Hand-over after my visit to the island postal service

They carry medicines and small parcels across short stretches of sea, where the boat goes twice a day. They want a quadcopter delivery drone that a counter clerk can load, and we would sell the same machine to other postal and health services. We expect 100 a year. Price matters, but a failed crossing costs them more than a dear part, so aim for the middle of the market.

What it must do:
- Carry 5 kg. Their standard parcel is 220 mm wide, 140 mm deep and 100 mm high, and must stay dry.
- Hover for 22 minutes with 5 kg aboard.
- Lift at least twice its fully loaded weight, as a reserve for sea gusts.
- Work from fenced pads 1.5 m square, with everything inside the fence while the rotors turn.
- Travel in a van rack whose bays are 600 mm wide, deep and high, and be made ready without tools.
- Weigh no more than 14 kg with its battery but without a parcel, since one person lifts it into the rack.
- Be loaded standing on flat ground. The battery is changed there too, without tools.
- Show the pilot a steady live picture, from straight down to the horizon and 135 degrees to either side.
- Carry lamps that show where it is at dusk.

Their chargers are fixed: 44.4 V lithium packs with a two-pole QS8 anti-spark plug.

The sites are hot, with salt air and frequent showers. Clerks will have their hands near the rotors, so nothing may start because somebody touched a button.

We have our usual means: lathes, mills, a router, saws, sheet-metal work, printers, an electronics bench and an assembly room. Outside we can call on moulders, foundries, formers, platers, spring makers, board makers and the model-aircraft and industrial catalogues.

---

**What 5 kg and 22 minutes ask for**

I allow 12.6 kg for the craft, so it takes off at 17.6 kg, or 173 N. Each rotor carries 43 N in hover and must reach 86 N for the twofold reserve.

The pad sets the propeller. An 18 inch one would fit easily, but ideal hover power rises as the diameter falls, and 22 minutes would become about 22 × 18/24 = 17. A 27 inch one needs shafts 748 mm apart for the same tip gap. It spans 1,434 mm, which leaves 33 mm to each fence, and its longer arms would reach the ground when folded down. I take 24 inch propellers on a 950 mm diagonal. Shafts stand 672 mm apart, tips clear each other by 62 mm, and the discs span 1,282 mm.

I estimate 1.21 N m at 3,650 rpm in hover, which is 4 × 1.21 × 382 = 1,850 W at the shafts and about 2,120 W from the battery. A 22 Ah pack holds 977 Wh. Four fifths of that gives 0.37 h, just over 22 minutes.

**Stacking parcel, battery and frame**

Two plates 46 mm apart hold the arms and enclose the power board. The 4.4 kg battery lies on a tray beneath them, and the parcel box hangs lower on a crossbar between the legs. A box on top would put the parcel among the rotors and lift the centre of gravity.

The front motors hang under their arms and the rear ones stand on top, so the front discs run 99 mm lower. That should keep the rear pair clearer of the front wake in forward flight.

Each side has one leg and a T-shaped skid. Legs at the four corners would stand where the folded arms go.

With a 14 kg craft and its parcel, 19 kg in all, a 3 g touchdown on the skid tips puts 280 N × 154 mm on each skid beside its tee, 190 MPa on 227 mm³. That would break phenolic laminate, and even a flat landing at 3 g leaves almost 90 MPa there. The skids are therefore 6061-T6 tube, which yields near 240. The legs take 280 N × 178 mm on 464 mm³, over 100 MPa with screw holes on the stretched side. They are glass-epoxy tube, which does not screen the antennas.

**Arms that thrust holds shut**

The open span does not fit the rack. Arms folded level would cross on each side, so they fold down 80 degrees, to a stop in the root; the box is in the way of a further fold. The pin lies 15 mm below the tube's axis, so lift presses the joint's upper faces together. At 95 N the moment is 95 × 0.311 = 29.5 N m. Over about 34 mm from pin to upper edge that is some 870 N on the faces, and none of it on the latch.

The latch is a sprung hook behind a tooth. A collar turned 45 degrees forces it home and locks it. Disc springs press bronze flanges with 2,000 N. At a friction of 0.2 and a mean radius of 4.5 mm, two faces give 3.6 N m, more than the arm's own 2.5 N m, so it stays where it is put.

The arm tube is 30 mm outside and 27 mm inside. At the sleeve's mouth it sees 95 × 267 = 25.4 N m on a section modulus of 912 mm³, or 28 MPa. Plates and arm tubes are phenolic laminate, which insulates beside open boards and does not screen antennas. Carbon-epoxy would be much stiffer. With a modulus of 10 GPa my tube bends about 4 mm at full thrust.

**Rotors driven directly**

A 150 rpm/V outrunner gives 0.064 N m/A: 1.4 N m at its rated 22 A against 1.2 in loaded hover, or 1.3 with a 14 kg craft, and 2.6 N m at 41 A. There, at 5,400 rpm, I expect 95 N per rotor. No reducer is needed, but how warm the motor gets in hot air is to be tested. Two 6800 bearings carry a 10 mm shaft, held under the lower bearing so that it takes thrust either way up.

The blades fold on 11 mm bushes. At full speed a 36 g blade, centred 130 mm from the shaft, pulls 0.036 × 0.130 × 565² = 1,500 N.

**A box a clerk can load**

The box is 260 × 124 × 166 mm, bent from 1.5 mm aluminium and riveted. Under the bolt ends 112 mm of height remains, and 150 mm of depth in front of the rear flanges. The door drops forward on its lower edge; two toggles squeeze its foam gasket. The floor has a bevelled front edge and countersunk hinge rivets, so a parcel slides in.

Box and parcel weigh about 6 kg. Each end of the crossbar carries 29.5 N, 82 mm from the nearer bolt: 2.4 N m on some 445 mm³ at the bolt's holes, or 5 MPa. Sleeves keep the bolts from crushing it.

**A camera ahead of the box**

The ball hangs ahead of the box on yaw, roll and pitch motors. Yaw turns 155 degrees each way to solid stops. Pitch runs from 10 degrees past straight down to 30 degrees above the horizon. The nose rises in braking, and a lens that stopped at straight down would then miss vertical. The firmware must hold braking to 10 degrees: from 13 on, the box's lower edge, 47 mm behind the ball's centre and 207 mm below it, covers the spot. Each motor is rated 0.03 N m, while 100 g out of balance by 10 mm needs 0.01. Four gel mounts of 1.8 N/mm under 0.3 kg ring at 25 Hz, well below the rotors' 61 Hz.

**Processes for a hundred craft**

- Plates are routed and tubes sawn.
- Joints, pods and motor housings are milled or turned from 6061-T6 and mostly anodised. Their bores and threads need accuracy, and 400 arm roots do not repay a die.
- Housings with ducts and bosses are printed in PA12.
- The canopy is vacuum-formed in ASA, so all its walls lean.
- Blades do repay tools: 800 a year, 400 of each hand, which must match in shape and balance, justify two moulds in PA6-GF30. The rubber skid caps are moulded too.

Stators, magnet rings, speed controllers, radios, receiver, battery, camera module, gimbal motors, hinges and toggles are bought.

**Power and leads**

The QS8 socket sits in the rear wall. Pulling its plug isolates the craft. Peak current is 4 × 41 = 164 A, inside the plug's 180 A peak. Heavy leads run in pairs so that their fields largely cancel at the compass. Each arm has a 12 AWG pair and a signal lead inside its tube, with slack at the fold. The speed controller lies on the pod's lid and plugs into the motor as the lid closes.

The arming button is only an input to the processor. Rotors start and stop by radio, and for 30 seconds after a press the firmware blocks the radio's start.

**Building and servicing it**

Motors go onto pods, and pods onto tubes. Roots, leg sockets and power board go on the lower plate, then the arms are pinned and plugged in. The upper plate follows with its electronics, then tray with camera, nose, box and legs, canopy and propellers. The battery slides in from the rear until a catch rises behind it; two straps hold it down. Removing a pod lid exposes its controller.

**Check against the visit**

- 5 kg and the standard parcel: the size is met, as 220 × 140 × 100 mm goes into a clear 250 × 150 × 112. Carrying 5 kg isn't shown until the legs pass their load test; that the parcel stays dry is to be tested.
- 22 minutes: as drawn, 22.1 by calculation, which is almost no margin. At 14 kg the same pack gives about 20, a miss, so the larger battery must be sized for that weight and hot air, then tested.
- Twice the loaded weight: 4 × 95 / 173 = 2.2 as drawn, and 380 / 186 = 2.04 if the parachute and its battery bring the craft to 14 kg. That is 2% to spare on an estimate. If the 95 N hold at 15 °C, air at 35 °C is 6% thinner and leaves 1.9, a miss. More rotor speed or pitch, or less weight, must be worked out before release, and thrust tested in the heat.
- 1.5 m pad: the discs span 1,282 mm, so it fits when centred and square to the pad, with 109 mm to each fence; turned 45 degrees, its tips reach 780 mm from the centre and strike. A satellite fix can be a metre out, so each pad needs an infrared beacon (to be agreed with the postal service), 143 mm behind its centre and 38 mm toward the arming button's side, and a sensor under the tray guides the craft down to it, with the heading held square and the nose always to the pad's front. Facing the other way, it would land 2 × 143 = 286 mm off and strike the fence. The box's lower edge is 60 mm ahead of the sensor and 245 mm below it, so from 5 m up it hides the ground only beyond 5 × 60 / 245 = 1.2 m ahead. The sensor must find the beacon from there; that, and landing that accurately, are to be tested.
- Rack: met as drawn against 600 mm each way, about 470 mm wide and 430 mm deep with the blades laid along the arms, and 506 mm high; the parachute may add no more than the 94 mm left above.
- 14 kg: 12.6 kg estimated as drawn, which leaves 1.4 kg for the parachute and the battery's added weight; to be weighed.
- No tools for folding, loading or battery: met, as collars, latches, toggles, catch, straps and plug work by hand.
- Loading on flat ground: met; the open door stops level, its hinge pins 33 mm up.
- 44.4 V and QS8: met, with 12 cells of 3.7 V and a two-pole anti-spark QS8.
- Camera angles: the axes reach them, but the view is partly missed. At 135 degrees to either side a leg stands in the middle of the picture, and the box hides the ground behind it. I must ask the postal service whether turning the craft to look back will do. Steadiness is to be tested.
- Dusk lamps: one on each pod; visibility to be tested.
- Showers, salt and heat: to be tested. Air passes through the motors, which rely on varnish and bearing seals. The hinges are stainless, as black steel would rust in salt air. Most screws are still drawn in blackened steel and must become stainless too.
- No start by touch: the button is only an input, so this rests on the firmware; to be tested. It lies about 150 mm lower than a rear propeller and, seen from above, only some 30 mm outside its disc. That hazard stays open: unless tests show that a press cannot start the rotors, the button must move. The 30 seconds for which a press blocks the radio's start give the clerk time to leave the pad.
- Price: not costed; parts and work at 100 a year must be set against mid-market prices.

Besides the misses above, three weak spots remain. An arm with about 0.8 kg at its end rings near 27 Hz, which the rotors pass while running up; its swing there must be worked out and measured before release, and the tube stiffened if it is too large. The legs, with over 100 MPa at their screw holes in a hard touchdown, are still to be load-tested. And four rotors leave no reserve if one stops. The craft needs a parachute, and a larger battery for the added weight. The parachute's size, place and release, and the room for that battery, have to be worked out within the 14 kg.

The model below lacks the parachute, its larger battery and most of the stainless screws. I won't release it without them, nor before the thrust in hot air is put right, the arms' swing is measured, the legs have passed their load test and the postal service has answered on the beacons and the view to the rear.

design.py (build123d, millimetres) builds the pieces and their assembly, and ends with product, the parts list, where each made piece names the folder of its shop programs. Its other words: bodies: what moves as one, the first standing still; joins: how the copies of a body hold; joints: a tree, each at 0 in the pose drawn; stops: copies that meet at the end of a range; springs: their two ends; cables: drawn only; order: each copy with the way it comes from, and how far; show: about six seconds of the product at work; bends: pressed aside as the other moves; carries: the load of its use; yearly: how many are made in a year; spec: the ratings, loads, sizes and flows of such a product; drives: what moves each axis; tools: tool points with their payload; balances: it walks, flies, swims or balances. Part 1 of 4:

FILE: design.py
"""Postal quadcopter CT-HV-5D-4: 950 mm folding X frame, 24 inch propellers, ball camera, parcel box."""
import functools
import math

from build123d import *


X, Y, Z = Vector(1, 0, 0), Vector(0, 1, 0), Vector(0, 0, 1)
PITCH = {2: 0.4, 3: 0.5, 4: 0.7, 5: 0.8}
CLEAR = {2: 2.4, 3: 3.4, 4: 4.5, 5: 5.5}
LEAD_IN = 0.4
CLAMP_PLAY, BOND_PLAY = 0.1, 0.2  # over a tube's diameter
TAPPING_PILOT, TAPPING_HEAD = 1.7, 4.8


def four(x, y):
    return [(x, y), (-x, y), (-x, -y), (x, -y)]


def pair(x, y):
    return [(x, y), (-x, y)]


def polar(radius, angle):
    return radius * math.cos(math.radians(angle)), radius * math.sin(math.radians(angle))


def circle_of(radius, count, first=0):
    return [polar(radius, first + 360 * k / count) for k in range(count)]


# Centre frame
ARM_Z = 405
PLATE, BAY = 2.5, 46
FLOOR_Z, CEILING_Z = ARM_Z - BAY / 2, ARM_Z + BAY / 2
LOWER_Z, DECK_Z = FLOOR_Z - PLATE, CEILING_Z + PLATE
LOWER_EDGE = [(44, -162), (117, -89), (117, 89), (44, 162)]
UPPER_EDGE = [(56, -166), (117, -91), (117, 91), (56, 166)]  # the rear half mirrors the front
SPACER_D = 6
SIDE_SPACER, END_SPACER = (108, 55), (34, 153)
SPACERS = four(*SIDE_SPACER) + four(*END_SPACER)
WALL, WALL_H = 2, BAY - 0.4
LOUVRES_Z, LOUVRE, LOUVRE_DEPTH = (11, 18, 25), (24, 3.5), 7  # length and height of a slot
REAR_Y, INLET_Z, INLET_SCREWS = 160, 413, pair(19, 0)  # the battery's socket in the rear wall
INLET, INLET_NOSE, INLET_FLANGE, INLET_PITCH = (28, 15, 26), (24, 11, 12), (46, 20, 5), 13  # QS8: width, height, length
GASKET, GASKET_FREE = 2.7, 4  # squeezed, and as cut

# Canopy: height, front half width, front y, side x, side from y, side to y, rear half width, rear y, corner radius
CANOPY_Z, CANOPY_WALL, SPOT_FACE = DECK_Z + GASKET, 1.7, 0.3
SHOULDER_H = 33
SHOULDER_ROWS = [(0, 56, -166, 117, -91, 91, 56, 166, 6), (8, 53, -160, 112, -85, 84, 53, 160, 10),
                 (17, 48, -145, 106, -70, 72, 48, 148, 16), (26, 41, -119, 100, -52, 58, 41, 130, 22),
                 (31, 36, -99, 95, -39, 50, 36, 116, 24), (SHOULDER_H, 32, -85, 90, -30, 45, 33, 106, 24)]
DOME_ROWS = [(-160, 30, 4), (-143, 48, 21), (-115, 63, 37), (-80, 72, 51), (-40, 76, 61), (0, 77, 65),
             (40, 74, 61), (80, 65, 50), (112, 54, 37), (138, 42, 21), (156, 26, 5)]  # y, half width, height
CANOPY_POSTS = pair(80, -16) + pair(77, 40)
POST_H = GASKET + SHOULDER_H - CANOPY_WALL
RECEIVER_D, RECEIVER_H, RECEIVER_Z = 46, 15, 489
RECEIVER_OPENING, SEAL_TAPE, SEAL_Z = 50, (3, 6), 491  # foam tape: thickness, width
DECK_POSTS = four(22, 41)
MASTS = [(0, -14), *pair(9, 12)]  # uneven, so that the compass fits in one heading only
MAST_Z = DECK_Z + POST_H + PLATE

# Nose: height, then the right half of the outline from the front backward
NOSE_BACK, NOSE_BOTTOM, NOSE_LEDGE = -104, 335, LOWER_Z - WALL
NOSE_CHIN = [(NOSE_BOTTOM, [(49, -163), (54, -155), (54, NOSE_BACK)]), (NOSE_LEDGE + 1, [(44, -164), (76, -131), (76, NOSE_BACK)])]
NOSE_BROW = [(NOSE_LEDGE, [(45, -165), (90, -120)]), (CEILING_Z - 0.4, [(55, -165), (92, -121)])]
NOSE_SCREWS = pair(64, -114) + pair(18, -154)
NOSE_VENTS = (352, 360, 368)
CHEEK_ROWS = [(340, 46, -153, 5), (355, 50, -149, 8.5), (380, 55, -144, 13), (400, 56, -145, 13), (412, 56, -149, 5)]  # z, x, y, radius
CHEEK_DIMPLE, CHIN_LIP = (62, -151, 393), (70, 4)
VIDEO_LEAD_SLOT = (-44, -130)  # its closed end
NOSE_NOTCH = (112, 361)  # width and sill of the gap in its back, by which it slides off the video radio

# Arm fold; x runs outward from the fold pin, z up from the arm's axis
MOTOR_R, FOLD_R = 475, 164
FOLD_PIN_Z, FOLD_PIN_D, FOLD_ANGLE = -15, 6, 80  # the parcel box is in the way of a further fold
FOLD_FACE, ROOT_BACK, ROOT_NECK, ROOT_W = -2, -48, -15, 38
FORK_W, FORK_PLAY, FORK_BACK, FORK_TOP, CHEEK_R = 26, 0.2, -7.5, -3, 8
ROOT_SCREWS = [(x, y) for x in (-43, -25) for y in (15.5, -15.5)]
CABLE_WAY, LINER = 20, (20.4, 18, 8)  # rubber liner: outside, bore, length; an XT60 plug passes it
TOOTH_X, TOOTH_Z, TOOTH_CHAMFER, NOTCH_Z = -8, 20, 1, 15.5
SLEEVE_D, SLEEVE_END, SEAT_X, SLEEVE_KEY, SLEEVE_CHAMFER = 37, 44, 10, 29, 1
TONGUE_W, KNUCKLE_R, HEEL_X, CHEEK_ROOM = 24, 7, 8, 9.5
BUSH_D, BUSH_L, BUSH_FLANGE_D, BUSH_PRESS, PIN_PLAY = 8, 8, 13.5, 0.04, 0.05
# The pin's head slides in one cheek and presses the bushes' flanges against the other with 2,000 N. Their drag of 3.5 to 5 N m is more than
# the arm's own 2.5 N m, so that it stays where it is put
FOLD_HEAD, FOLD_THREAD, FOLD_WASHER = (10, 8), 5, (10, 5.3, 1)
DISC_SPRINGS = (12.5, 6.2, 2.2)  # three DIN 2093 A 12.5, nested: 2.4 high when free
LATCH_PIN, LATCH_W, LATCH_FLOOR, LATCH_BOSS = (6, 20), 9.8, 16.4, (17, 23.5, 22)  # boss: width, top, end
LATCH_TAIL, LATCH_TOP, LATCH_SLOT_END, LATCH_EYE = (34, 25.5), 29, 25, 3.1
HOOK_BACK, HOOK_TIP, HOOK_RAMP, HOOK_RESERVE = -14, 17, 30, 3.5  # the reserve, in degrees, takes up play and wear
LATCH_PIN_SEAT = 2.98  # for a 3 m6 dowel
SPRING_X, SPRING_D, SPRING_WIRE, SPRING_SEATS, SPRING_FREE = 17, 6, 0.7, (15.9, 26.3), 13.5
LOCK_D, LOCK_BORE, LOCK_X, LOCK_NOTCH, LOCK_RIBS = 43, 37.4, 22.4, (11, 36.2), range(165, 331, 15)  # notch: width, end
LOCK_TURN, LOCK_RESERVE, LOCK_CAM = 45, 12, (17, 9.5)  # cam: radius, throw
CORD, CORD_SQUEEZED, LOCK_RING_X = 1.5, 1.2, 40  # O-rings
ARM_TUBE_D, ARM_TUBE_WALL, KEY_HOLE = 30, 1.5, 3.2

# Motor pod; x runs outward from the motor's axis, z from the arm's axis toward the propeller
CLAMP_D, CLAMP_END, CLAMP_SEAT, POD_KEY, POD_SLIT_END = 35, -93, -45, -50, -56
CLAMP_GROOVES, GROOVE_W, CLAMP_SCREWS = (-85, -74, -63), 3, (-89, -67)
LUG_W, LUG_OUT, PINCH_OUT, PINCH_HEAD, SLIT = 12, 7.5, 3.3, 4.5, 2
POD_BACK, POD_TIP, POD_TOP, POD_BOTTOM = -40, 36, 12, -15
POD_ROOM = (-36, 22, 15.5, 8)  # from x, to x, half width, ceiling
POD_EARS, EAR_R = [(x, y) for x in (-20, 11) for y in (21, -21)], 5
PHASE_SLOT_X, POD_WAY_Z = -26.5, -3
PHASE_PLUG, PHASE_NOSE, PHASE_PITCH, PHASE_JOINT_Z = (19.5, 7.6), (17, 5.6, 6), 6, -1  # MR60: length, width, depth
LID, LID_END, LID_GROOVES, LID_GROOVE_X = 3, 18, (-9, -3, 3, 9), (-33, 11)
HOOD_SCREWS, HOOD_TIP, HOOD_BOTTOM = [(29, 7), (29, -7)], 42, -27
LAMP_Z, LAMP_SIZE, LAMP_LEAD_Z = -8, (26, 8, 4), -18
ARM_TUBE_L = MOTOR_R + CLAMP_SEAT - FOLD_R - SEAT_X

# Outrunner 6215, 24 slots and 28 poles; z from the pod's face
MOTOR_D, POST_D, MOTOR_SCREWS = 70, 26, circle_of(16, 4, 45)
BEARING_ID, BEARING_OD, BEARING_W, BEARING_TOP = 10, 19, 5, 24  # bearing 6800
BEARING_SEAT = BEARING_OD - 0.01  # M7
STATOR_Z, STATOR_H, STATOR_D, YOKE_D, SLOTS, POLES = 7, 15, 62, 39, 24, 28
BASE_FLOOR, BASE_RIM, BASE_VENTS = 2.5, 6, circle_of(-PHASE_SLOT_X, 6, 180)[1:]
RING_ID, RING_Z = 66.8, (6.6, 24.5)
BELL_UNDER, BELL_WEB, BELL_TOP, BELL_VENTS = 25.6, 27.5, 30, 6
SPIGOT_D, SPIGOT_H, SHAFT_THREAD, SHAFT_PRESS, INNER_RING_D, OUTER_RING_D = 14, 3, 8, 0.05, 12.8, 17
BASE_OUTSIDE = [(POST_D / 2 - LEAD_IN, BEARING_TOP + 1), (POST_D / 2, BEARING_TOP + 1 - LEAD_IN), (POST_D / 2, STATOR_Z),
                (YOKE_D / 2, STATOR_Z), (YOKE_D / 2, BASE_RIM), (MOTOR_D / 2, BASE_RIM), (MOTOR_D / 2, 1), (MOTOR_D / 2 - 1, 0)]
BASE_INSIDE = [(BEARING_SEAT / 2 + LEAD_IN, 0), (BEARING_SEAT / 2, LEAD_IN), (BEARING_SEAT / 2, BEARING_TOP),
               (OUTER_RING_D / 2, BEARING_TOP), (OUTER_RING_D / 2, BEARING_TOP + 1)]
BELL_CROWN = [(15.6, BELL_TOP), (16, BELL_TOP - LEAD_IN), (16, BELL_WEB), (33.5, BELL_WEB), (MOTOR_D / 2, 26)]
BELL_SPIGOT = [(33, 22.3), (RING_ID / 2 - 0.03, 22.7), (RING_ID / 2 - 0.03, RING_Z[1]), (MOTOR_D / 2, RING_Z[1])]
BELL_INSIDE = [(31.7, 22.3), (31.7, BELL_UNDER), (BEARING_ID / 2, BELL_UNDER), (BEARING_ID / 2, BELL_TOP)]
SHAFT_PROFILE = [(BEARING_ID / 2 - LEAD_IN, 0.2), (BEARING_ID / 2, 0.2 + LEAD_IN), (BEARING_ID / 2, BELL_UNDER),
                 (BEARING_ID / 2 + SHAFT_PRESS / 2, BELL_UNDER + LEAD_IN), (BEARING_ID / 2 + SHAFT_PRESS / 2, BELL_TOP), (SPIGOT_D / 2 - 0.02, BELL_TOP), (SPIGOT_D / 2 - 0.02, BELL_TOP + SPIGOT_H)]

# Folding propeller 24 x 9.5. The blades of a hub are paired by weight, and each bell is balanced with its hub to G2.5 with putty under its web
HUB_PLATE, HUB_BOSS_D, HUB_END_D, HUB_SCREWS = 2.5, 29, 20, circle_of(11.5, 4, 45)
BLADE_PIVOT, BLADE_LUG_W, BLADE_NECK = 27, 24, 5
BLADE_LUG, BLADE_LUG_D, BLADE_BORE = 9, 19, 11.05  # the bore's edge bears 23 MPa in hover and 50 at full speed, a pull of 1,500 N
BLADE_WASHER, BLADE_SHIM, SHIM_BORE, BLADE_BUSH_D = 0.5, 1, 14.6, 10.95  # the O-ring in the shim gives the drag, the shim a firm stop
HUB_GAP = BLADE_WASHER + BLADE_LUG + CORD_SQUEEZED
BLADE_Z = BELL_TOP + HUB_PLATE + BLADE_WASHER + BLADE_LUG / 2
BLADE_FOLD = 180 - math.degrees(math.asin((HUB_BOSS_D + BLADE_LUG_W) / 2 / BLADE_PIVOT))
BLADE_EDGE = 0.8  # blunt trailing edge
# from the pivot, leading edge, trailing edge, thickness, slope, rise
BLADE_ROWS = [(8, 8, -8, 4.2, 0, 0), (18, 11, -11, 4.8, 0.05, 0), (30, 12.5, -18, 5, 0.24, 0.5), (45, 15, -27, 4.8, 0.35, 1),
              (68, 17, -27, 4.4, 0.35, 2), (103, 18, -24, 4, 0.29, 3), (148, 17, -21, 3.4, 0.225, 3.5), (193, 14, -18, 2.8, 0.185, 3),
              (230, 10, -16, 2.3, 0.16, 1), (255, 7, -14, 1.9, 0.145, -1.5), (270, 3, -12, 1.6, 0.135, -3.5), (278, -3, -11, 1.3, 0.13, -5)]
# name: direction of the arm, motor hangs below it, hand seen from above, direction of the blades
ARMS = {"front right": (-45, True, "CW", 87), "front left": (-135, True, "CCW", 117),
        "rear left": (135, False, "CW", -3), "rear right": (45, False, "CCW", 51)}

# Landing gear; socket, clamp and tee have z up the leg and x outboard
SPLAY, SKID_X, SKID_Z = 20, 218, 15
LEG_D, LEG_WALL, LEG_CLAMP_D = 22, 1.5, 27
SKID_D, SKID_L, CAP_D, CAP_L, CAP_DEPTH, CAP_BORE = 16, 344, 30, 30, 24, 15.5
SOCKET_HEAD, SOCKET_END, SOCKET_SEAT, SOCKET_L = -20, -46, -10, 50
SOCKET_SCREWS, SOCKET_PINCH = four(8, 18), (-27, -40)
TEE_D, TEE_L, TEE_NECK, TEE_TOP, TEE_SEAT, TEE_PINCH, TEE_KEY = 23, 48, 15, 40, 11, (24, 34), 19
SOCKET_SLIT_END, TEE_SLIT_END = SOCKET_HEAD - 2, TEE_NECK + 3
LEG_RUN = (LOWER_Z - SKID_Z) / math.cos(math.radians(SPLAY))
LEG_L = LEG_RUN + SOCKET_SEAT - TEE_SEAT
BAR, BAR_WALL, BAR_Z, BAR_BOLTS, BAR_SLEEVE_D = 20, 1.5, 173, pair(62, 0), 8
COLLAR_Z, COLLAR_FACE, PLUG_W, PLUG_END = (-6, 17), -15, 16.7, -42
BAR_SCREWS = [(-27, 0), (-36, 0)]  # level, from the leg's axis
COLLAR_KEYS, COLLAR_W = (0.5, 10.5), 30


def leg_x(z):
    return SKID_X - (z - SKID_Z) * math.tan(math.radians(SPLAY))


BAR_HALF = leg_x(BAR_Z) + COLLAR_FACE / math.cos(math.radians(SPLAY))

# Parcel box; z from its underside
BOX_W, BOX_H, BOX_D = 260, 124, 166  # depth
SHEET, BEND_R, FLANGE, BACK_INSET, RELIEF = 1.5, 2, 16, 7, 1.5
BOX_Z = BAR_Z - BAR / 2 - BOX_H
BACKING, CLINCH_HOLE = (236, 25, 4), 6.4
SILL, COUNTERSINK = (244, 3, 1), 5.2  # bevel of the floor's front edge: width, run, drop
ROOF_RIVETS = [(y, BOX_H - 10) for y in (-70, -10, 50)]  # y, z on both sides
BACK_RIVET_Y = BOX_D / 2 - 10
BACK_SIDE_RIVETS, BACK_RIM_RIVETS = (24, 92), (-90, 90)  # z on the sides, x on floor and roof
DOOR, DOOR_W, DOOR_H, DOOR_R, RIM = 2.5, 262, 126, 6, (1.5, 4)
DOOR_FACE = -BOX_D / 2 - GASKET - DOOR
HINGES_X, HINGE_W, HINGE_AXIS, HINGE_LEAF = (-94, 94), 32, (DOOR_FACE - 1, -6), 2
HINGE_DOOR_RIVETS, HINGE_FLOOR_RIVETS = [(-10, 12), (10, 12), (0, 27)], [(-10, 16), (10, 16), (0, 31)]  # from the axis
TOGGLES_X, TOGGLE_Z, TOGGLE_RIVETS = (-99, 99), 108, (-20, -8)
LEVER_PIVOT, LOOP_PIVOT, LOOP_BAR, LEVER_OPEN = (-4.5, 0), (-7.5, -11), (9, 20.5), 90  # y from the door's face, z from the lever's pin
KEEPER_RIVETS, LOOP_PRELOAD = (17, 25), 0.3

# Battery tray and what hangs from it
TRAY_Z, TRAY_POST_D = 297, 8
TRAY_TOP = TRAY_Z + PLATE
TRAY_POSTS, TRAY_LEAD_HOLES = four(72, 62), pair(77, 45)
BATTERY, BATTERY_Y, BATTERY_PLAY, BATTERY_LEADS_Z = (116, 230, 72), 15, 0.4, 30
BATTERY_FRONT, BATTERY_BACK = BATTERY_Y - BATTERY[1] / 2, BATTERY_Y + BATTERY[1] / 2
RUNNER, RAIL, RAIL_FLARE, END_STOP = (12, 2.5), (3, 12), (4, 14), 5  # runner and rail: width, height
CRADLE_SCREWS, CRADLE_PILOT = pair(50, BATTERY_FRONT - 4.5) + pair(63, -20) + pair(63, 106), 2.3
STRAPS_Y, STRAP = (-45, 75), (20, 1.2)
STRAP_SLOTS = [at for y in STRAPS_Y for at in pair(BATTERY[0] / 2 + 2, y)]
BATTERY_Z = TRAY_TOP + RUNNER[1]
CATCH_BOLT, CATCH_REACH, CATCH_TRAVEL, CATCH_BARREL, CATCH_SCREWS = (10, 12), 12, 8, 24, pair(13, 0)
CATCH_Y = BATTERY_BACK + BATTERY_PLAY + CATCH_BOLT[1] / 2
ARMING_AT, ARMING_DEPTH, ARMING_THREAD = (-80, 123), 16, 12  # 150 below the rear propellers
ANTENNAS, ANTENNA_LEAN, SMA = [(-93, 32), (-81, 20), (85, 30)], 21, 6.35  # SMA bulkheads, 1/4-36
RANGEFINDER_AT, RANGEFINDER, RANGEFINDER_SCREWS = (38, 143), (36, 16, 13), pair(14, 0)
BEACON_SENSOR_AT = (-38, 143)  # in a housing of the rangefinder's size
RANGEFINDER_HOLES = [(at[0] + x, at[1] + y) for at in (RANGEFINDER_AT, BEACON_SENSOR_AT) for x, y in RANGEFINDER_SCREWS]

# Ball camera, about the ball's centre
BALL_AT, BALL_R, BALL_FLAT, BALL_WALL, ROLLED = (0, -135, 244), 37, 34, 2, 45
GIMBAL_MOTOR_D, GIMBAL_MOTOR_H, GIMBAL_STATOR_H, GIMBAL_BORE, GIMBAL_SCREWS = 26, 13, 6, 5, circle_of(8, 3, 60)
YOKE_IN, YOKE_OUT, YOKE_R, YOKE_BACK, PIVOT_CAP = 35, 39.5, (38, 43), 44, 3.5
ROLL_Y, YAW_Z = YOKE_BACK + GIMBAL_MOTOR_H, 65
SNOUT_D, SNOUT_END, LENS_D = 28, -37.5, 22
BALL_SCREWS, CAMERA_SCREWS, CAMERA_HALF = [(24, -12), (-24, -12), (0, 29)], pair(19, 8), 13
DAMPER_H, GIMBAL_DAMPERS, GIMBAL_BOX, GIMBAL_BOARD_SCREWS = 9.5, four(33, 18), (50, 18), four(18, 18)
GIMBAL_BOARD_Z, DAMPER_THREAD = 8, 3.5
YAW_RANGE, YAW_STOP_R = 155, (13.6, 16.8)

# Boards and radios
BOARD, BOARD_R, POWER_BOARD, POWER_SCREWS, STANDOFF_H = 1.6, 4, (96, 120), four(42, 54), 8
POWER_Z = FLOOR_Z + STANDOFF_H
ARM_SOCKETS, BATTERY_PADS = [(33, -20), (-33, -20), (-33, 20), (33, 20)], pair(7.5, 51)
SOCKET_SIZE, SOCKET_PITCH, SOCKET_HOLE, WIRE_HOLE = (18, 15.6, 8.2), 7.2, 2.7, 4.8  # XT60PW; 8 AWG
AUX_OUTLETS = {"controller": (-24, -55), "gimbal": (-6, -55), "video": (9, -55), "radio": (24, -55)}
CONTROLLER, CONTROLLER_SCREWS = (62, 68), four(26, 29)
INERTIA_PLATE, INSULATOR = 2.5, 1
CONTROLLER_Z = DECK_Z + DAMPER_H + INERTIA_PLATE + INSULATOR
CONTROLLER_PORTS = {"front right": (26, -16), "rear right": (26, 16), "front left": (-26, -16), "rear left": (-26, 16),
                    "power": (-11, -29), "gimbal": (11, -29), "radio": (11, 29), "receiver": (-11, 29),
                    "range": (26, 0), "arming": (-26, 0)}
RADIO, RADIO_SCREWS = (56, 30, 16), four(24, 11)
COMMAND_RADIO_Y, VIDEO_RADIO_Y = 92, -126
PLUG_WINDOW = (53, 0, 36, 124)  # x, y, width, length in the upper plate
SIDE_LEAD_HOLE, NOSE_LEAD_HOLE = (67, 42), (44, -117)
LEAD_HOLES = four(*SIDE_LEAD_HOLE) + pair(*NOSE_LEAD_HOLE)
LEAD_HOLE_D, GROMMET_WALL, GROMMET_LIP, BATTERY_LEAD_D = 14, 1.5, 1.5, 6.5
COMMAND_PORTS = {"supply": (RADIO[0] / 2, 0, 7), "data": (11, -RADIO[1] / 2, 7), "antenna": (-RADIO[0] / 2, 0, 7)}
VIDEO_PORTS = {"supply": (RADIO[0] / 2, -7, 10), "video": (-RADIO[0] / 2, 4, 7), "left antenna": (-RADIO[0] / 2, -11, 4), "right antenna": (RADIO[0] / 2, -11, 4)}
RECEIVER_PORT, RANGEFINDER_PORT = (-18, 0, 0), (0, -RANGEFINDER[1] / 2, -8)
RANGEFINDER_LINK = (-10, -RANGEFINDER[1] / 2, -8)  # passes supply and data on to the beacon sensor


# ---------------------------------------------------------------- features

FROM_BASE = (Align.CENTER, Align.CENTER, Align.MIN)
CUT = Mode.SUBTRACT


def across_x(x):
    return Plane.YZ.offset(x)


def across_y(y):
    """Sketch in x and z; it extrudes toward -y."""
    return Plane.XZ.offset(-y)


def level(z):
    return Plane.XY.offset(z)


def both_sides(half):
    return half + [(-p[0], *p[1:]) for p in reversed(half) if p[0]]


def both_flanks(half):
    return half + [(p[0], -p[1], *p[2:]) for p in reversed(half) if p[1]]


def outline(plane, corners, radius=0):
    """A polygon; a corner's third value is its own radius."""
    if sum(a[0] * b[1] - a[1] * b[0] for a, b in zip(corners, corners[1:] + corners[:1])) < 0:
        corners = corners[::-1]
    with BuildSketch(plane) as sketch:
        Polygon(*[c[:2] for c in corners], align=None)
        for c in corners:
            if r := c[2] if len(c) > 2 else radius:
                fillet(sketch.vertices().sort_by_distance((*c[:2], 0))[0], r)
    return sketch.sketch


def panel(plane, width, length, radius, places=((0, 0),)):
    with BuildSketch(plane) as sketch:
        with Locations(*places):
            RectangleRounded(width, length, radius)
    return sketch.sketch


def slot(plane, start, end, width):
    with BuildSketch(plane) as sketch:
        SlotCenterPoint(((start[0] + end[0]) / 2, (start[1] + end[1]) / 2), end, width)
    return sketch.sketch


def pear(plane, diameter, lug_width, reach, toward):
    """A circle drawn out to a flat lug."""
    r, w = diameter / 2, lug_width / 2
    tangent = polar(r, math.degrees(math.atan2(w, reach) + math.acos(r / math.hypot(w, reach))))
    turned = lambda x, y: Vector(x, y).rotate(Axis.Z, toward)
    with BuildSketch(plane) as sketch:
        with BuildLine():
            Polyline(turned(*tangent), turned(reach, w), turned(reach, -w), turned(tangent[0], -tangent[1]))
            ThreePointArc(turned(tangent[0], -tangent[1]), turned(-r, 0), turned(*tangent))
        make_face()
    return sketch.sketch


def block(xs, ys, zs, mode=Mode.ADD):
    with Locations((sum(xs) / 2, sum(ys) / 2, sum(zs) / 2)):
        Box(*(abs(b - a) for a, b in (xs, ys, zs)), mode=mode)


def about(size):
    return -size / 2, size / 2


def boss(at, along, diameter, length, mode=Mode.ADD):
    with Locations(Plane(at, z_dir=along)):
        Cylinder(diameter / 2, length, align=FROM_BASE, mode=mode)


def bore(at, along, diameter, depth, lead_in=0):
    boss(at, along, diameter, depth, CUT)
    if lead_in:
        with Locations(Plane(at, z_dir=along)):
            Cone(diameter / 2 + lead_in, diameter / 2, lead_in, align=FROM_BASE, mode=CUT)


def tapped(at, along, size, depth):
    """A blind thread, with the core drilled three pitches deeper."""
    bore(at, along, size, depth)
    bore(at, along, size - PITCH[size], depth + 3 * PITCH[size])


def through(places, diameter, z=(-1, 10)):
    with Locations(*[(x, y, z[0]) for x, y in places]):
        Cylinder(diameter / 2, z[1] - z[0], align=FROM_BASE, mode=CUT)


def pinch_hole(x, z):
    """Counterbore, clearance and M3 thread across a clamp's slit."""
    bore((x, PINCH_HEAD, z), Y, 6, 20)
    bore((x, PINCH_HEAD, z), -Y, CLEAR[3], PINCH_HEAD)
    bore((x, 0, z), -Y, 3, 20)


def spun(profile):
    with BuildPart() as part:
        revolve(outline(Plane.XZ, profile), Axis.Z)
    return part.part


def ring(outside, inside, length):
    with BuildPart() as part:
        boss((0, 0, 0), Z, outside, length)
        bore((0, 0, 0), Z, inside, length)
    return part.part


def sector(radii, zs, middle, span, mode=Mode.ADD):
    """Part of a ring about z."""
    section = outline(Plane.XZ.rotated((0, 0, middle - span / 2)), [(radii[0], zs[0]), (radii[1], zs[0]), (radii[1], zs[1]), (radii[0], zs[1])])
    revolve(section, Axis.Z, span, mode=mode)


def obround(plane, length, width, at=(0, 0)):
    """Its length lies along the plane's y."""
    return slot(plane, (at[0], at[1] - (length - width) / 2), (at[0], at[1] + (length - width) / 2), width)


def shroud(at, along, across, width=8):
    """The keyed socket of a latching plug."""
    with Locations(Plane(at, x_dir=across, z_dir=along)):
        Box(width, 5, 4, align=FROM_BASE)
        Box(width - 1.6, 3.4, 4, align=FROM_BASE, mode=CUT)
        with Locations((0, 2, 0)):
            Box(2, 1, 4, align=FROM_BASE, mode=CUT)


def seat(at, along, x_dir=None):
    return Location(Plane(at, x_dir=x_dir, z_dir=along))


def point(place, *xyz):
    return (place * Pos(*xyz)).position


FOLDS = [Pos(0, 0, ARM_Z) * Rot(0, 0, a) * Pos(FOLD_R, 0, 0) for a, *_ in ARMS.values()]
SIDES = [Rot(0, 0, 0), Rot(0, 0, 180)]
ROOT_HOLES = [tuple(point(fold, x, y, 0))[:2] for fold in FOLDS for x, y in ROOT_SCREWS]
SOCKET_HOLES = [(s * (leg_x(LOWER_Z) + x), y) for s in (1, -1) for x, y in SOCKET_SCREWS]
moved = lambda places, y: [(a, b + y) for a, b in places]


# ---------------------------------------------------------------- centre frame

def make_lower_plate():
    with BuildPart() as plate:
        extrude(outline(Plane.XY, both_sides(LOWER_EDGE), 5), PLATE)
        through(LEAD_HOLES, LEAD_HOLE_D)
        through(ROOT_HOLES + SPACERS + NOSE_SCREWS + POWER_SCREWS + moved(RADIO_SCREWS, VIDEO_RADIO_Y), CLEAR[3])
        through(SOCKET_HOLES + TRAY_POSTS, CLEAR[4])
    return plate.part


def make_upper_plate():
    x, y, width, length = PLUG_WINDOW
    with BuildPart() as plate:
        extrude(outline(Plane.XY, both_sides(UPPER_EDGE), 6), PLATE)
        extrude(panel(Plane.XY, width, length, 10, pair(x, y)), PLATE, mode=CUT)  # the arm plugs are reached here
        extrude(panel(Plane.XY, 60, 56, 10, [(0, -92)]), PLATE, mode=CUT)
        through(NOSE_SCREWS + moved(RADIO_SCREWS[2:], VIDEO_RADIO_Y), 7)  # for the key
        through(ROOT_HOLES + SPACERS + CANOPY_POSTS + DECK_POSTS + CONTROLLER_SCREWS + moved(RADIO_SCREWS, COMMAND_RADIO_Y), CLEAR[3])
    return plate.part


POSTS = {"Frame spacer": (SPACER_D, BAY, 3, 7), "Canopy post": (SPACER_D, POST_H, 3, 7.5),  # diameter, length, thread, its depth
         "Tray post": (TRAY_POST_D, LOWER_Z - TRAY_TOP, 4, 9)}


def post(diameter, length, size, depth):
    with BuildPart() as part:
        boss((0, 0, 0), Z, diameter, length)
        chamfer(part.edges().filter_by(GeomType.CIRCLE), 0.3)
        tapped((0, 0, 0), Z, size, depth)
        tapped((0, 0, length), -Z, size, depth)
    return part.part


def make_frame_spacer():
    return post(*POSTS["Frame spacer"])


def make_canopy_post():
    return post(*POSTS["Canopy post"])


def make_tray_post():
    return post(*POSTS["Tray post"])


def make_side_wall():
    """Closes the bay between two arm roots. It comes out with the two spacers that pass through it, and lets the power board out."""
    (x, y), (length, high) = SIDE_SPACER, LOUVRE
    outer = x + 5 + WALL
    inner = outer - LOUVRE_DEPTH
    with BuildPart() as wall:
        block((outer - WALL, outer), about(170), (0, WALL_H))
        for at in (y, -y):
            extrude(pear(Plane.XY.shift_origin((x, at, 0)), 10, 10, 6, 0), WALL_H)
        through([(x, y), (x, -y)], SPACER_D + 0.4, (0, BAY))
        block((inner, outer), about(2 * length + 9), (LOUVRES_Z[0] + 1, LOUVRES_Z[-1] + high + LOUVRE_DEPTH + 2))
        for z in LOUVRES_Z:  # they rise inward, so that rain runs out again
            for start in (-1.5, 1.5 + length):
                extrude(outline(across_y(start), [(outer, z), (outer, z + high), (inner, z + high + LOUVRE_DEPTH), (inner, z + LOUVRE_DEPTH)]), length, mode=CUT)
    return wall.part


def make_rear_wall():
    with BuildPart() as wall:
        extrude(outline(Plane.XY, both_sides([(43, REAR_Y), (86, 117), (84.6, 115.6), (42.2, REAR_Y - WALL)])), WALL_H)
        for at in pair(*END_SPACER):
            extrude(pear(Plane.XY.shift_origin((*at, 0)), 10, 10, 6, 90), WALL_H)
        through(pair(*END_SPACER), SPACER_D + 0.4, (0, BAY))
        extrude(panel(across_y(REAR_Y), INLET[0] + 1, INLET[1] + 1, 3.5, [(0, INLET_Z - FLOOR_Z)]), WALL, mode=CUT)
        for x, z in INLET_SCREWS:
            bore((x, REAR_Y, INLET_Z - FLOOR_Z + z), -Y, CLEAR[3], WALL)
    return wall.part


def make_nose():
    """z from the lower plate's underside."""
    def section(z, half, inset=0):
        return outline(level(z - LOWER_Z), both_sides([(x - inset * (0.45 if k == 0 else 1), y + inset * (1, 0.45, -1)[k], (5 - inset, 5 - inset, 0)[k])
                                                       for k, (x, y) in enumerate(half)]))

    def brow(z, half, inset=0):
        (x0, y0), (x1, y1) = half
        return outline(level(z - LOWER_Z), both_sides([(x0 - 0.42 * inset, y0 + inset, 5 - inset), (x1 - 1.42 * inset, y1), (x1 - 1.42 * inset, y1 + 0.5 + inset)]))

    (low, chin), (high, cheek) = NOSE_CHIN
    with BuildPart() as nose:
        loft([section(low, chin), section(high, cheek)])
        loft([brow(*row) for row in NOSE_BROW])
        for side in (1, -1):
            for z, x, y, radius in CHEEK_ROWS:
                with BuildSketch(level(z - LOWER_Z)):
                    with Locations((side * x, y)):
                        Circle(radius)
            loft()
            x, y, z = CHEEK_DIMPLE
            extrude(obround(Plane((side * x, y, z - LOWER_Z), x_dir=(1, side, 0), z_dir=(side, -1, 0)), 9, 4), 10, mode=CUT)
        extrude(outline(across_y(chin[0][1] + WALL), both_sides([(CHIN_LIP[0] / 2 - 3, low - LOWER_Z - CHIN_LIP[1]), (CHIN_LIP[0] / 2, low - LOWER_Z)])), WALL)
        loft([brow(z + lift, half, WALL) for (z, half), lift in zip(NOSE_BROW, (WALL, 0))], mode=CUT)
        loft([section(low + WALL, chin, WALL + 0.3), section(LOWER_Z, cheek, WALL + 0.3)], mode=CUT)
        for x, y in NOSE_SCREWS:
            wall = (x + math.copysign(6, x), y) if abs(x) > 40 else (x, y - 6)
            extrude(slot(Plane.XY, (x, y), wall, 8), -7)
            bore((x, y, 0), -Z, 4, 5.5)
        block(about(NOSE_NOTCH[0]), (NOSE_BACK - 4, NOSE_BACK), (NOSE_NOTCH[1] - LOWER_Z, 0), CUT)
        extrude(slot(level(low - LOWER_Z), VIDEO_LEAD_SLOT, (VIDEO_LEAD_SLOT[0], NOSE_BACK + 3), 6), NOSE_NOTCH[1] - low, mode=CUT)  # slides over the plugged lead
        for z in NOSE_VENTS:
            extrude(slot(across_x(0), (-126, z - LOWER_Z), (-112, z - LOWER_Z), 3) if z < 365 else
                    slot(across_x(0), (-146, z - LOWER_Z), (-134, z - LOWER_Z), 3), 90, both=True, mode=CUT)
    return nose.part


@functools.cache
def canopy_body(wall=0):
    """Faceted shoulders under an egg-shaped dome; with a wall, the room inside."""
    inset = 0.35 * wall
    with BuildPart() as body:
        loft([outline(level(z - wall), both_sides([(front - inset / 2, nose + inset), (side - inset, a + inset / 2), (side - inset, b - inset / 2), (rear - inset / 2, tail - inset)]), r - inset)
              for z, front, nose, side, a, b, rear, tail, r in SHOULDER_ROWS])
        with BuildPart(mode=Mode.PRIVATE) as dome:
            for y, half, high in DOME_ROWS:
                with BuildSketch(across_y(y * (1 - 0.6 * wall / 160))):
                    with Locations((0, -3)):
                        Ellipse(half - 0.9 * wall, high + 3 - 0.85 * wall)
            loft()
            split(bisect_by=level(1))
        add(dome.part)
    return body.part


def make_canopy():
    with BuildPart() as canopy:
        add(canopy_body())
        add(canopy_body(CANOPY_WALL), mode=CUT)
        through([(0, 0)], RECEIVER_OPENING, (SHOULDER_H, 80))
        through(CANOPY_POSTS, CLEAR[3], (SHOULDER_H - 5, SHOULDER_H + 1))
        through(CANOPY_POSTS, 7, (SHOULDER_H - SPOT_FACE, SHOULDER_H + 1))
    return canopy.part


def make_canopy_gasket():
    with BuildPart() as gasket:
        edge = outline(Plane.XY, both_sides(UPPER_EDGE), 6)
        extrude(edge, GASKET_FREE)
        extrude(offset(edge, -5.5, mode=Mode.PRIVATE), GASKET_FREE, mode=CUT)
    return gasket.part


def make_receiver_deck():
    x, y = DECK_POSTS[0]
    with BuildPart() as deck:
        extrude(outline(Plane.XY, both_sides([(x + 5, -y - 5, 5), (x + 5, -y + 6, 5), (13, 0, 20), (x + 5, y - 6, 5), (x + 5, y + 5, 5)])), PLATE)
        through(DECK_POSTS + MASTS, CLEAR[3])
    return deck.part


def make_receiver_mast():
    return ring(*RINGS["Receiver mast"])


# ---------------------------------------------------------------- battery tray

def make_tray():
    edge = BATTERY[0] / 2 + 10
    with BuildPart() as tray:
        extrude(outline(Plane.XY, both_sides([(42, -162), (42, -122), (edge, -110), (edge, -76), (88, -70), (88, -8), (101, 16), (101, 42),
                                              (84, 70), (edge, 76), (edge, 106), (92, 112), (92, 134), (56, 156)]), 6), PLATE)
        extrude(panel(Plane.XY, 4.4, STRAP[0] + 5, 2.1, STRAP_SLOTS), PLATE, mode=CUT)
        extrude(panel(Plane.XY, 72, 52, 10, [(0, y) for y in (-56, 15, 86)]), PLATE, mode=CUT)
        extrude(panel(Plane.XY, CATCH_BOLT[0] + 0.4, CATCH_BOLT[1] + 0.4, 2.2, [(0, CATCH_Y)]), PLATE, mode=CUT)
        extrude(slot(Plane.XY, BALL_AT[:2], (0, BALL_AT[1] - 40), 2 * YAW_STOP_R[1] + 6), PLATE, mode=CUT)  # the camera slides out forward
        through(ANTENNAS, 6.5)
        through(TRAY_LEAD_HOLES, LEAD_HOLE_D)
        through([ARMING_AT], ARMING_THREAD + 0.2)
        through(TRAY_POSTS, CLEAR[4])
        through(moved(GIMBAL_DAMPERS, BALL_AT[1]) + moved(CATCH_SCREWS, CATCH_Y) + RANGEFINDER_HOLES + CRADLE_SCREWS, CLEAR[3])
    return tray.part


def make_battery_cradle():
    """The battery slides in on its runners, between its rails, up to its end stop; z from the tray's top."""
    (rail, high), (flare, run), side = RAIL, RAIL_FLARE, BATTERY[0] / 2 + BATTERY_PLAY
    with BuildPart() as cradle:
        extrude(outline(Plane.XY, both_sides([(side + rail, BATTERY_FRONT - END_STOP, 3), (side + rail, BATTERY_BACK - run), (side + rail + flare, BATTERY_BACK)])), high)
        for at in CRADLE_SCREWS:
            boss((*at, 0), Z, 8, high)
        extrude(panel(Plane.XY, 2 * rail + 2, STRAP[0] + 10, 2, STRAP_SLOTS), high)
        extrude(outline(level(RUNNER[1]), both_sides([(side, BATTERY_FRONT), (side, BATTERY_BACK - run), (side + flare, BATTERY_BACK)])), high, mode=CUT)
        extrude(panel(Plane.XY, BATTERY[0] - 2 * RUNNER[0], 2 * BATTERY[1], 6, [(0, BATTERY_BACK + 5)]), high, mode=CUT)
        extrude(outline(across_x(0), [(BATTERY_BACK - 6, RUNNER[1]), (BATTERY_BACK, RUNNER[1]), (BATTERY_BACK, 1)]), side, both=True, mode=CUT)
        extrude(panel(Plane.XY, 4, STRAP[0] + 3, 1, STRAP_SLOTS), high, mode=CUT)
        through(CRADLE_SCREWS, CRADLE_PILOT, (0, high - 2))
    return cradle.part


# ---------------------------------------------------------------- folding arm

def make_arm_root():
    half, far, near = ROOT_W / 2, -FORK_W / 2, FORK_W / 2 + FORK_PLAY
    with BuildPart() as root:
        block((ROOT_BACK, ROOT_NECK), about(ROOT_W), about(BAY))
        extrude(outline(across_x(ROOT_NECK), both_sides([(half, -BAY / 2), (half, TOOTH_Z, 12)])), FOLD_FACE - ROOT_NECK)
        block((FOLD_FACE, 0), about(ROOT_W), (FOLD_PIN_Z - CHEEK_R, FOLD_PIN_Z + CHEEK_R))
        boss((0, -half, FOLD_PIN_Z), Y, 2 * CHEEK_R, ROOT_W)
        extrude(outline(across_x(FORK_BACK), [(far, -BAY), (far, FORK_TOP, 2.2), (near, FORK_TOP, 2.2), (near, -BAY)]), 20, mode=CUT)
        extrude(outline(level(0), both_flanks([(ROOT_BACK - 1, 12), (ROOT_NECK - 1, 12, 5.5)])), BAY, both=True, mode=CUT)
        block((ROOT_NECK, TOOTH_X), about(ROOT_W), (NOTCH_Z, BAY), CUT)
        extrude(outline(across_y(half), [(FOLD_FACE - TOOTH_CHAMFER, TOOTH_Z), (FOLD_FACE, TOOTH_Z), (FOLD_FACE, TOOTH_Z - TOOTH_CHAMFER)]), ROOT_W, mode=CUT)
        bore((FOLD_FACE, 0, 0), -X, CABLE_WAY, 20)
        extrude(obround(across_y(half), *[size + PIN_PLAY for size in FOLD_HEAD], (0, FOLD_PIN_Z)), half, mode=CUT)
        bore((0, 0, FOLD_PIN_Z), -Y, FOLD_PIN_D, half)
        for x, y in ROOT_SCREWS:
            tapped((x, y, BAY / 2), -Z, 3, 7)
            tapped((x, y, -BAY / 2), Z, 3, 7)
    return root.part


def make_arm_sleeve():
    def heel(run):
        """On the flat that meets the root's fork when the arm is folded."""
        return tuple(Vector(0, FOLD_PIN_Z) + Vector(FORK_BACK, -run).rotate(Axis.Z, FOLD_ANGLE))[:2]

    width, top, end = LATCH_BOSS
    with BuildPart() as sleeve:
        boss((FOLD_FACE, 0, 0), X, SLEEVE_D, SLEEVE_END - FOLD_FACE)
        chamfer(sleeve.edges().filter_by(GeomType.CIRCLE).sort_by(Axis.X)[-1], SLEEVE_CHAMFER)
        extrude(pear(across_x(FOLD_FACE), SLEEVE_D, width, top, 90), end - FOLD_FACE)
        with BuildSketch(across_y(TONGUE_W / 2)) as knuckle:
            with Locations((0, FOLD_PIN_Z)):
                Circle(KNUCKLE_R)
            add(outline(Plane.XY, [(FOLD_FACE, 0), (FOLD_FACE, FOLD_PIN_Z), (-3.5, FOLD_PIN_Z - 6), heel(2), heel(12), (heel(12)[0], 0)]))
            with Locations((HEEL_X, 0)):
                Rectangle(20, 80, align=(Align.MIN, Align.CENTER), mode=CUT)
            fillet(knuckle.vertices().sort_by_distance((FOLD_FACE, FOLD_PIN_Z + KNUCKLE_R, 0))[0], 3.2)
        extrude(amount=TONGUE_W)
        for side in (1, -1):
            bore((0, side * TONGUE_W / 2, FOLD_PIN_Z), Y * side, 2 * CHEEK_ROOM, 10)
            bore((0, side * TONGUE_W / 2, FOLD_PIN_Z), -Y * side, BUSH_D, TONGUE_W / 2, LEAD_IN)
        bore((SLEEVE_END, 0, 0), -X, ARM_TUBE_D + BOND_PLAY, SLEEVE_END - SEAT_X, LEAD_IN)
        bore((SEAT_X, 0, 0), -X, CABLE_WAY, 20)
        extrude(outline(level(LATCH_FLOOR), both_flanks([(FOLD_FACE - 1, LATCH_W / 2 + 0.1), (LATCH_SLOT_END, LATCH_W / 2 + 0.1, 3.2)])), 10, mode=CUT)
        bore((SPRING_X, 0, SPRING_SEATS[0]), Z, SPRING_D + 0.5, 2)
        bore((LATCH_PIN[0], 8, LATCH_PIN[1]), Y, 5, 10)
        bore((LATCH_PIN[0], 8, LATCH_PIN[1]), -Y, LATCH_PIN_SEAT, 25)
        bore((SLEEVE_KEY, 0, 0), Y, 3, SLEEVE_D)
        bore((SLEEVE_KEY, SLEEVE_D / 2 - SPOT_FACE, 0), Y, 6, 1)
    return sleeve.part


def make_arm_latch():
    """Its nose lies just below the pin, so that it wedges behind the root's tooth and draws the stop faces together; a thumb on its tail lifts it."""
    (x, z), (tail, under) = LATCH_PIN, LATCH_TAIL
    front, throat, back = FOLD_FACE + 0.6, TOOTH_Z + 1.2, LATCH_TOP - 3
    heel = LATCH_FLOOR + (x - front) * math.tan(math.radians(HOOK_RESERVE))
    ramp = HOOK_TIP + (TOOTH_X - 1 - HOOK_BACK) * math.tan(math.radians(HOOK_RAMP))
    with BuildPart() as latch:
        extrude(outline(across_y(LATCH_W / 2), [
            (tail, under), (tail, LATCH_TOP, 1), (x + 2, LATCH_TOP, 5), (HOOK_BACK, back, 2), (HOOK_BACK, ramp), (TOOTH_X - 1, HOOK_TIP),
            (TOOTH_X, HOOK_TIP, 0.5), (TOOTH_X, HOOK_TIP + 1), (TOOTH_X - 0.3, throat, 1.05), (front, throat, 1.05), (front, heel),
            (x + 2.4, heel, 2.5), (x + 4.5, under, 1.5)]), LATCH_W)
        bore((x, LATCH_W / 2, z), -Y, LATCH_EYE, LATCH_W)
        bore((SPRING_X, 0, SPRING_SEATS[1]), -Z, SPRING_D + 0.5, 2)
    return latch.part


def make_lock_collar():
    """Turned shut, its cam bears under the latch's tail and forces the hook home; turned open, its notch lets the tail down. z runs along the arm."""
    (radius, throw), (notch, notch_end), key_slot = LOCK_CAM, LOCK_NOTCH, 6
    cam_angle = math.degrees(math.asin((LATCH_TAIL[1] - radius) / throw))
    slot_ends = (-LOCK_RESERVE, LOCK_TURN - 0.7)
    with BuildPart() as collar:
        boss((0, 0, LOCK_X), Z, LOCK_D, SLEEVE_END - LOCK_X)
        chamfer(collar.edges().sort_by(Axis.Z)[-1], 1)
        boss((*polar(throw, cam_angle), LOCK_X), Z, 2 * radius, notch_end - LOCK_X)
        for angle in LOCK_RIBS:
            boss((*polar(LOCK_D / 2 - 0.4, angle), LOCK_X), Z, 2.4, SLEEVE_END - LOCK_X - 2)
        bore((0, 0, LOCK_X), Z, LOCK_BORE, SLEEVE_END - LOCK_X, LEAD_IN)
        bore((0, 0, LOCK_RING_X - 1), Z, SLEEVE_D + 2 * CORD_SQUEEZED, 2)
        with Locations(Rot(0, 0, LOCK_TURN)):
            Box(notch, LOCK_D, notch_end, align=(Align.CENTER, Align.MIN, Align.MIN), mode=CUT)
        sector((1, LOCK_D), (SLEEVE_KEY - key_slot / 2, SLEEVE_KEY + key_slot / 2), sum(slot_ends) / 2, slot_ends[1] - slot_ends[0], CUT)
        for angle in slot_ends:
            bore((0, 0, SLEEVE_KEY), (*polar(1, angle), 0), key_slot, LOCK_D)
    return collar.part


def make_latch_spring():
    return ring(SPRING_D, SPRING_D - 2 * SPRING_WIRE, SPRING_SEATS[1] - SPRING_SEATS[0])


FOLD_GRIP, FOLD_PIN_R = (ROOT_W + FORK_W) / 2, (FOLD_PIN_D - PIN_PLAY) / 2
FOLD_SHOULDER, FOLD_PIN_END, FOLD_HEAD_H = -FOLD_GRIP - 1.4, -FOLD_GRIP - 11, (ROOT_W - FORK_W) / 2
FOLD_PIN_PROFILE = [(FOLD_THREAD / 2 - 0.6, FOLD_PIN_END), (FOLD_THREAD / 2, FOLD_PIN_END + 0.6), (FOLD_THREAD / 2, FOLD_SHOULDER),
                    (FOLD_PIN_R, FOLD_SHOULDER + 0.5), (FOLD_PIN_R, 0)]


def make_fold_pin():
    """The flats of its head keep it, and so its nut, from turning with the arm."""
    with BuildPart() as pin:
        revolve(outline(Plane.XZ, [(0, FOLD_PIN_END), *FOLD_PIN_PROFILE, (0, 0)]), Axis.Z)
        extrude(obround(Plane.XY, *FOLD_HEAD), FOLD_HEAD_H)
    return pin.part


BUSH_FLANGE = (FORK_W - TONGUE_W) / 2
FOLD_BUSH_PROFILE = [(BUSH_D / 2 - 0.2, BUSH_L), ((BUSH_D + BUSH_PRESS) / 2, BUSH_L - 0.6), ((BUSH_D + BUSH_PRESS) / 2, 0),
                     (BUSH_FLANGE_D / 2, 0), (BUSH_FLANGE_D / 2, -BUSH_FLANGE)]


def make_fold_bush():
    return spun([(FOLD_PIN_D / 2, -BUSH_FLANGE), (FOLD_PIN_D / 2, BUSH_L), *FOLD_BUSH_PROFILE])


def tube(diameter, wall, length, holes=()):
    with BuildPart() as part:
        boss((0, 0, 0), X, diameter, length)
        bore((0, 0, 0), X, diameter - 2 * wall, length)
        for x, way in holes:
            bore((x, 0, 0), way, KEY_HOLE, diameter)
    return part.part


ARM_TUBE_HOLES = [(SLEEVE_KEY - SEAT_X, Y), (ARM_TUBE_L + POD_KEY - CLAMP_SEAT, Z), (ARM_TUBE_L + POD_KEY - CLAMP_SEAT, -Z)]
SKID_HOLES = [(SKID_L / 2 + TEE_KEY, Y)]
LEG_HOLES = [((BAR_Z - SKID_Z) / math.cos(math.radians(SPLAY)) - TEE_SEAT + z, side) for z in COLLAR_KEYS for side in (Y, -Y)]


def make_arm_tube():
    return tube(ARM_TUBE_D, ARM_TUBE_WALL, ARM_TUBE_L, ARM_TUBE_HOLES)


# ---------------------------------------------------------------- motor pod

def pod_plan(z, end):
    """The pod's outline with its four screw ears, cut off square at x = end."""
    half = CLAMP_D / 2
    with BuildSketch(level(z)) as plan:
        add(outline(Plane.XY, both_flanks([(POD_BACK, half), (POD_ROOM[1] + 2, half, 10), (POD_TIP, 11, 3)])))
        with Locations(*POD_EARS):
            Circle(EAR_R)
        fillet([v for v in plan.vertices() if abs(abs(v.Y) - half) < 1e-6 and any(abs(v.X - x) < EAR_R for x, _ in POD_EARS)], 4.2)
        with Locations((end, 0)):
            Rectangle(60, 60, align=(Align.MIN, Align.CENTER), mode=CUT)
    return plan.sketch

def make_pod():
    back, front, half, ceiling = POD_ROOM
    reach = ARM_TUBE_D / 2 + LUG_OUT
    with BuildPart() as pod:
        extrude(pear(across_x(CLAMP_END), CLAMP_D, LUG_W, reach, -90), POD_BACK - CLAMP_END)
        for x in CLAMP_GROOVES:
            block((x, x + GROOVE_W), about(60), about(60), CUT)
            extrude(pear(across_x(x), CLAMP_D - 2, LUG_W - 1, reach - 1, -90), GROOVE_W)
        extrude(pod_plan(POD_BOTTOM, POD_TIP + 1), POD_TOP - POD_BOTTOM)
        extrude(panel(level(POD_BOTTOM), front - back, 2 * half, 4.2, [((back + front) / 2, 0)]), ceiling - POD_BOTTOM, mode=CUT)
        bore((CLAMP_END, 0, 0), X, ARM_TUBE_D + CLAMP_PLAY, CLAMP_SEAT - CLAMP_END, LEAD_IN)
        bore((CLAMP_SEAT, 0, POD_WAY_Z), X, CABLE_WAY, 12)
        extrude(slot(level(0), (CLAMP_END - 2, 0), (POD_SLIT_END, 0), SLIT), -30, mode=CUT)
        for x in CLAMP_SCREWS:
            pinch_hole(x, -ARM_TUBE_D / 2 - PINCH_OUT)
        bore((POD_KEY, 0, 0), -Z, 3, CLAMP_D)
        through([(0, 0)], OUTER_RING_D, (ceiling, POD_TOP))
        through(MOTOR_SCREWS, CLEAR[4], (ceiling, POD_TOP))
        extrude(obround(level(ceiling), *[size + 1 for size in PHASE_PLUG], (PHASE_SLOT_X, 0)), POD_TOP - ceiling, mode=CUT)
        for x, y in POD_EARS + HOOD_SCREWS:
            tapped((x, y, POD_BOTTOM), Z, 3, 7)
    return pod.part


def make_pod_lid():
    """Heat sink of the speed controller."""
    with BuildPart() as lid:
        extrude(pod_plan(0, LID_END), LID)
        for y in LID_GROOVES:
            extrude(slot(Plane.XY, *[(x, y) for x in LID_GROOVE_X], 3), LID / 2, mode=CUT)
        through(POD_EARS, CLEAR[3])
    return lid.part


def make_lamp_hood():
    half, (length, width, depth) = CLAMP_D / 2, LAMP_SIZE
    with BuildPart() as hood:
        extrude(outline(across_y(half), [(LID_END + 0.3, POD_BOTTOM), (LID_END + 0.3, POD_BOTTOM - 5), (29, HOOD_BOTTOM, 5), (HOOD_TIP, HOOD_BOTTOM, 4),
                                         (HOOD_TIP, POD_TOP - 1, 3), (POD_TIP + 0.2, POD_TOP - 1), (POD_TIP + 0.2, POD_BOTTOM)]), 2 * half)
        extrude(outline(Plane.XY, both_flanks([(LID_END, half), (POD_ROOM[1] + 2, half, 10), (HOOD_TIP, 8, 3)])), 40, both=True, mode=Mode.INTERSECT)
        extrude(slot(across_x(HOOD_TIP - depth), (0, LAMP_Z - (length - width) / 2), (0, LAMP_Z + (length - width) / 2), width + 0.4), depth, mode=CUT)
        block((POD_ROOM[1] - 2.5, HOOD_TIP - depth + 1), about(4), (LAMP_LEAD_Z - 1.5, POD_BOTTOM), CUT)
        for x, y in HOOD_SCREWS:
            bore((x, y, POD_BOTTOM), -Z, CLEAR[3], LID)
            bore((x, y, POD_BOTTOM - LID), -Z, 6.2, 12)
    return hood.part


# ---------------------------------------------------------------- motor and propeller

def make_motor_base():
    with BuildPart() as base:
        revolve(outline(Plane.XZ, BASE_OUTSIDE + BASE_INSIDE), Axis.Z)
        with Locations((0, 0, BASE_FLOOR)):
            add(ring(MOTOR_D - 3, YOKE_D, BASE_RIM), mode=CUT)  # room for the windings
        through(BASE_VENTS, 10)
        extrude(obround(Plane.XY, *[size + 0.1 for size in PHASE_PLUG], (PHASE_SLOT_X, 0)), BASE_FLOOR, mode=CUT)
        through(MOTOR_SCREWS, 4, (0, STATOR_Z))
    return base.part


def make_bell():
    with BuildPart() as bell:
        revolve(outline(Plane.XZ, BELL_CROWN + BELL_SPIGOT[::-1] + BELL_INSIDE), Axis.Z)
        with BuildSketch(level(BELL_UNDER)):
            with PolarLocations(0, BELL_VENTS):
                with BuildLine(mode=Mode.PRIVATE) as arc:
                    CenterArc((0, 0), 24.5, -12, 24)
                SlotArc(arc.edges()[0], 11)
        extrude(amount=BELL_WEB - BELL_UNDER, mode=CUT)
        through(HUB_SCREWS, 3, (BELL_UNDER, BELL_TOP))
    return bell.part
